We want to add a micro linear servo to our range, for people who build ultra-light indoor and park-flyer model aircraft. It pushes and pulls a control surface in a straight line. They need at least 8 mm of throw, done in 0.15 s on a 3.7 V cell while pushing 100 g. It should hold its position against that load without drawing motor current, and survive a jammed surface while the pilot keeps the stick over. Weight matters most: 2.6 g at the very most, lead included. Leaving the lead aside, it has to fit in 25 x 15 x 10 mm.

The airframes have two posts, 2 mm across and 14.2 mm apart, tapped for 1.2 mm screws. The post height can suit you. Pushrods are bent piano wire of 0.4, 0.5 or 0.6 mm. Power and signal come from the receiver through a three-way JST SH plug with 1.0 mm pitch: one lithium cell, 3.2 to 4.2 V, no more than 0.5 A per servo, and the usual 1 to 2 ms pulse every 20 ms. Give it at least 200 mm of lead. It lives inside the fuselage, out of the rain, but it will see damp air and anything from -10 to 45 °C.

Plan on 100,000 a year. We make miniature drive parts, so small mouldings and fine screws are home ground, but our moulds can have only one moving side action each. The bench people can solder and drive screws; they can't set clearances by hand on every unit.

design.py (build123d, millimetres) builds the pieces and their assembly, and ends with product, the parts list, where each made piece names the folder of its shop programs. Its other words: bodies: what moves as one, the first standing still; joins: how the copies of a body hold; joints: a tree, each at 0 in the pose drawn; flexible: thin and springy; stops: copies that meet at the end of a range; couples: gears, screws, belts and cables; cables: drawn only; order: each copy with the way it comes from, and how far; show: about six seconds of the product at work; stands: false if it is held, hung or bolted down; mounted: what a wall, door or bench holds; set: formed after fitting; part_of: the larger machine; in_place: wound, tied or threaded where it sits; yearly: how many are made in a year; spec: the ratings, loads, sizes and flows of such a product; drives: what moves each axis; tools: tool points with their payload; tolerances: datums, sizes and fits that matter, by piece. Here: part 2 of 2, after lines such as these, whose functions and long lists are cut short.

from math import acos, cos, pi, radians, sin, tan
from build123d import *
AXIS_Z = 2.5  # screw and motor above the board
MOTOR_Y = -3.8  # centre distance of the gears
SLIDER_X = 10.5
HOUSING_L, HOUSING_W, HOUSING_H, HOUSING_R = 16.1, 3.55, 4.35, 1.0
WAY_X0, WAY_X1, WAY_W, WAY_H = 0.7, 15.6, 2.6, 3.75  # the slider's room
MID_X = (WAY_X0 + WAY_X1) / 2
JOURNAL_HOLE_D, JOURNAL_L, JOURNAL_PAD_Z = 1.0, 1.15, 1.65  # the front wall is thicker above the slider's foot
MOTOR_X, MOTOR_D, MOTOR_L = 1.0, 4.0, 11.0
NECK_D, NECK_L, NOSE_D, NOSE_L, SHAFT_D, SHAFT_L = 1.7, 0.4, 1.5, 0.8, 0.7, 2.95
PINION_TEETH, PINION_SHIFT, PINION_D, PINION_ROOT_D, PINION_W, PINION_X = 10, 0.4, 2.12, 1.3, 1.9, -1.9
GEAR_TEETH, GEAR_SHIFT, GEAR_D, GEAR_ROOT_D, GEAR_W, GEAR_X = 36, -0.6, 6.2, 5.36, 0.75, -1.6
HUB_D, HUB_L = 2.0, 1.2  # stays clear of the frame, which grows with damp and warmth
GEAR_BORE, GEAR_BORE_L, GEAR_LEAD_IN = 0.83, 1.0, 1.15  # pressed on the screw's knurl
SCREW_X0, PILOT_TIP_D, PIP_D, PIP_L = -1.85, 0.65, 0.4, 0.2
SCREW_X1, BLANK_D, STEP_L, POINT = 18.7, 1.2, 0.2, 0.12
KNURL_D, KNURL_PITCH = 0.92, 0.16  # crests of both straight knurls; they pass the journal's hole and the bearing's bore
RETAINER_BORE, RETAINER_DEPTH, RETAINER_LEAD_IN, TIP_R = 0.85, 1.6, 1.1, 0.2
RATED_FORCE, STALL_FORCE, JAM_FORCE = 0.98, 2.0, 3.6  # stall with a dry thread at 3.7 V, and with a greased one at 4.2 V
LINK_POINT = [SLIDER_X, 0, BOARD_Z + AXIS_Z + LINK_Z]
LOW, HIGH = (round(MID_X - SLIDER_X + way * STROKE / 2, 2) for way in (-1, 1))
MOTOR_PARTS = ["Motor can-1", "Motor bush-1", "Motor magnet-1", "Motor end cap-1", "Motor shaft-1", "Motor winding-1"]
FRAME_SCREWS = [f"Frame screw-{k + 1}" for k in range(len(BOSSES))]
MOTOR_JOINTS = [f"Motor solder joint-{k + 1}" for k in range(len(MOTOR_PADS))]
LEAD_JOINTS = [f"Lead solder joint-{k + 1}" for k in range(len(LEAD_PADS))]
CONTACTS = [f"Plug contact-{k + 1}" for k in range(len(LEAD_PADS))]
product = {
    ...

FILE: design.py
    "order": [
        {"put": ["Frame-1"]},
        {"group": "motor", "steps": [{"put": MOTOR_PARTS}, {"put": ["Pinion-1"], "from": [-1, 0, 0], "travel": 4}]},
        {"put": ["@motor"], "from": [1, 0, 0], "travel": 21},
        # Bearing and retainer are pressed on with the collar lying on a slotted anvil, so the screw's length takes no load.
        {"group": "spindle", "steps": [{"put": ["Lead screw-1"]},
                                       {"put": ["Bearing outer ring-1", "Bearing inner ring-1"], "from": [1, 0, 0], "travel": 4},
                                       {"put": ["Retainer-1"], "from": [1, 0, 0], "travel": 4}]},
        {"group": "slider", "steps": [{"put": ["Slider-1"]}, {"put": ["Wiper-1"], "from": [0, 0, -1], "travel": 3}]},
        # The frame lies on its back, so the slider rests on the housing's roof and front wall, with its nut within 0.15 of the screw's axis.
        {"put": ["@slider"], "from": [0, 0, -1], "travel": 8},
        # A collet on the retainer turns the greased screw through the nut; a sleeve then pushes the outer ring home, and the lugs are staked
        {"put": ["@spindle"], "from": [1, 0, 0], "travel": 22},
        {"put": ["Gear-1"], "from": [-1, 0, 0], "travel": 4},
        # The strips are printed, not laid on, and before the board's parts are placed
        {"group": "board", "steps": [{"put": ["Board-1"]}, *({"put": [strip], "from": [0, 0, 1], "travel": 2} for strip in ("Collector strip-1", "Carbon track-1"))]},
        {"put": ["@board"], "from": [0, 0, -1], "travel": 5},
        {"put": FRAME_SCREWS, "from": [0, 0, -1], "travel": 4},
        # The solder is melted on, round the ends of the wires
        *({"put": [joint], "from": [0, 0, 1], "travel": 8} for joint in MOTOR_JOINTS + LEAD_JOINTS),
        {"put": ["Strain relief-1"], "in_place": "poured"},
        # The contacts are crimped on the wires and latched into the housing before the lead is soldered on
        {"put": ["Plug housing-1", *CONTACTS], "from": [0, 0, 1], "travel": 8},
        {"put": ["Label-1"], "in_place": "wound"},
    ],
    "show": [
        {"move": {"stroke": LOW}, "seconds": 1.5},
        {"move": {"stroke": HIGH}, "seconds": 1.8},
        {"move": {"stroke": round(MID_X - SLIDER_X, 2)}, "seconds": 1.0},
        {"move": {"stroke": round(LOW + 2, 2)}, "seconds": 0.7},
        {"move": {"stroke": 0}, "seconds": 1.0},
    ],
    # The journal's reamed hole lies within 0.02 of its place, from the motor's bed. The teeth push both shafts outward through their play, 0.02 to 0.04 in all.
    # The wheels' bores are formed on ground core pins, which are sized at the first shots.
    "tolerances": {
        "Frame": {"datums": [[MID_X, (WAY_W + HOUSING_W) / 4, 0], [MOTOR_X + MOTOR_L / 2, MOTOR_Y, AXIS_Z - MOTOR_D / 2]],
                  "features": [{"at": [JOURNAL_L / 2, 0, AXIS_Z], "d": JOURNAL_HOLE_D, "size": [0, 0.02], "position": 0.04}]},
        "Pinion": {"features": [{"at": [0, 0, PINION_W / 2], "d": SHAFT_D, "size": [-0.01, 0.01]}]},
        "Gear": {"features": [{"at": [0, 0, HUB_L / 2], "d": GEAR_BORE, "size": [-0.035, 0.035]}]},
        "Lead screw": {"features": [{"at": [0, 0, x - SCREW_X0], "d": KNURL_D, "size": [-0.02, 0.02]}
                                    for x in (GEAR_X + HUB_L / 2, SCREW_X1 - RETAINER_DEPTH / 2)]},
        "Retainer": {"features": [{"at": [0, 0, RETAINER_DEPTH / 2], "d": RETAINER_BORE, "size": [0, 0.025]}]},
    },
    "stands": False,
    "mounted": ["Board-1"],
    "part_of": "model aircraft",
    "spec": {"grams": 2.3, "volts": 3.7, "watts": 1.3, "loads": [{"on": "Slider-1", "newtons": JAM_FORCE, "way": [1, 0, 0], "at": LINK_POINT}]},
}
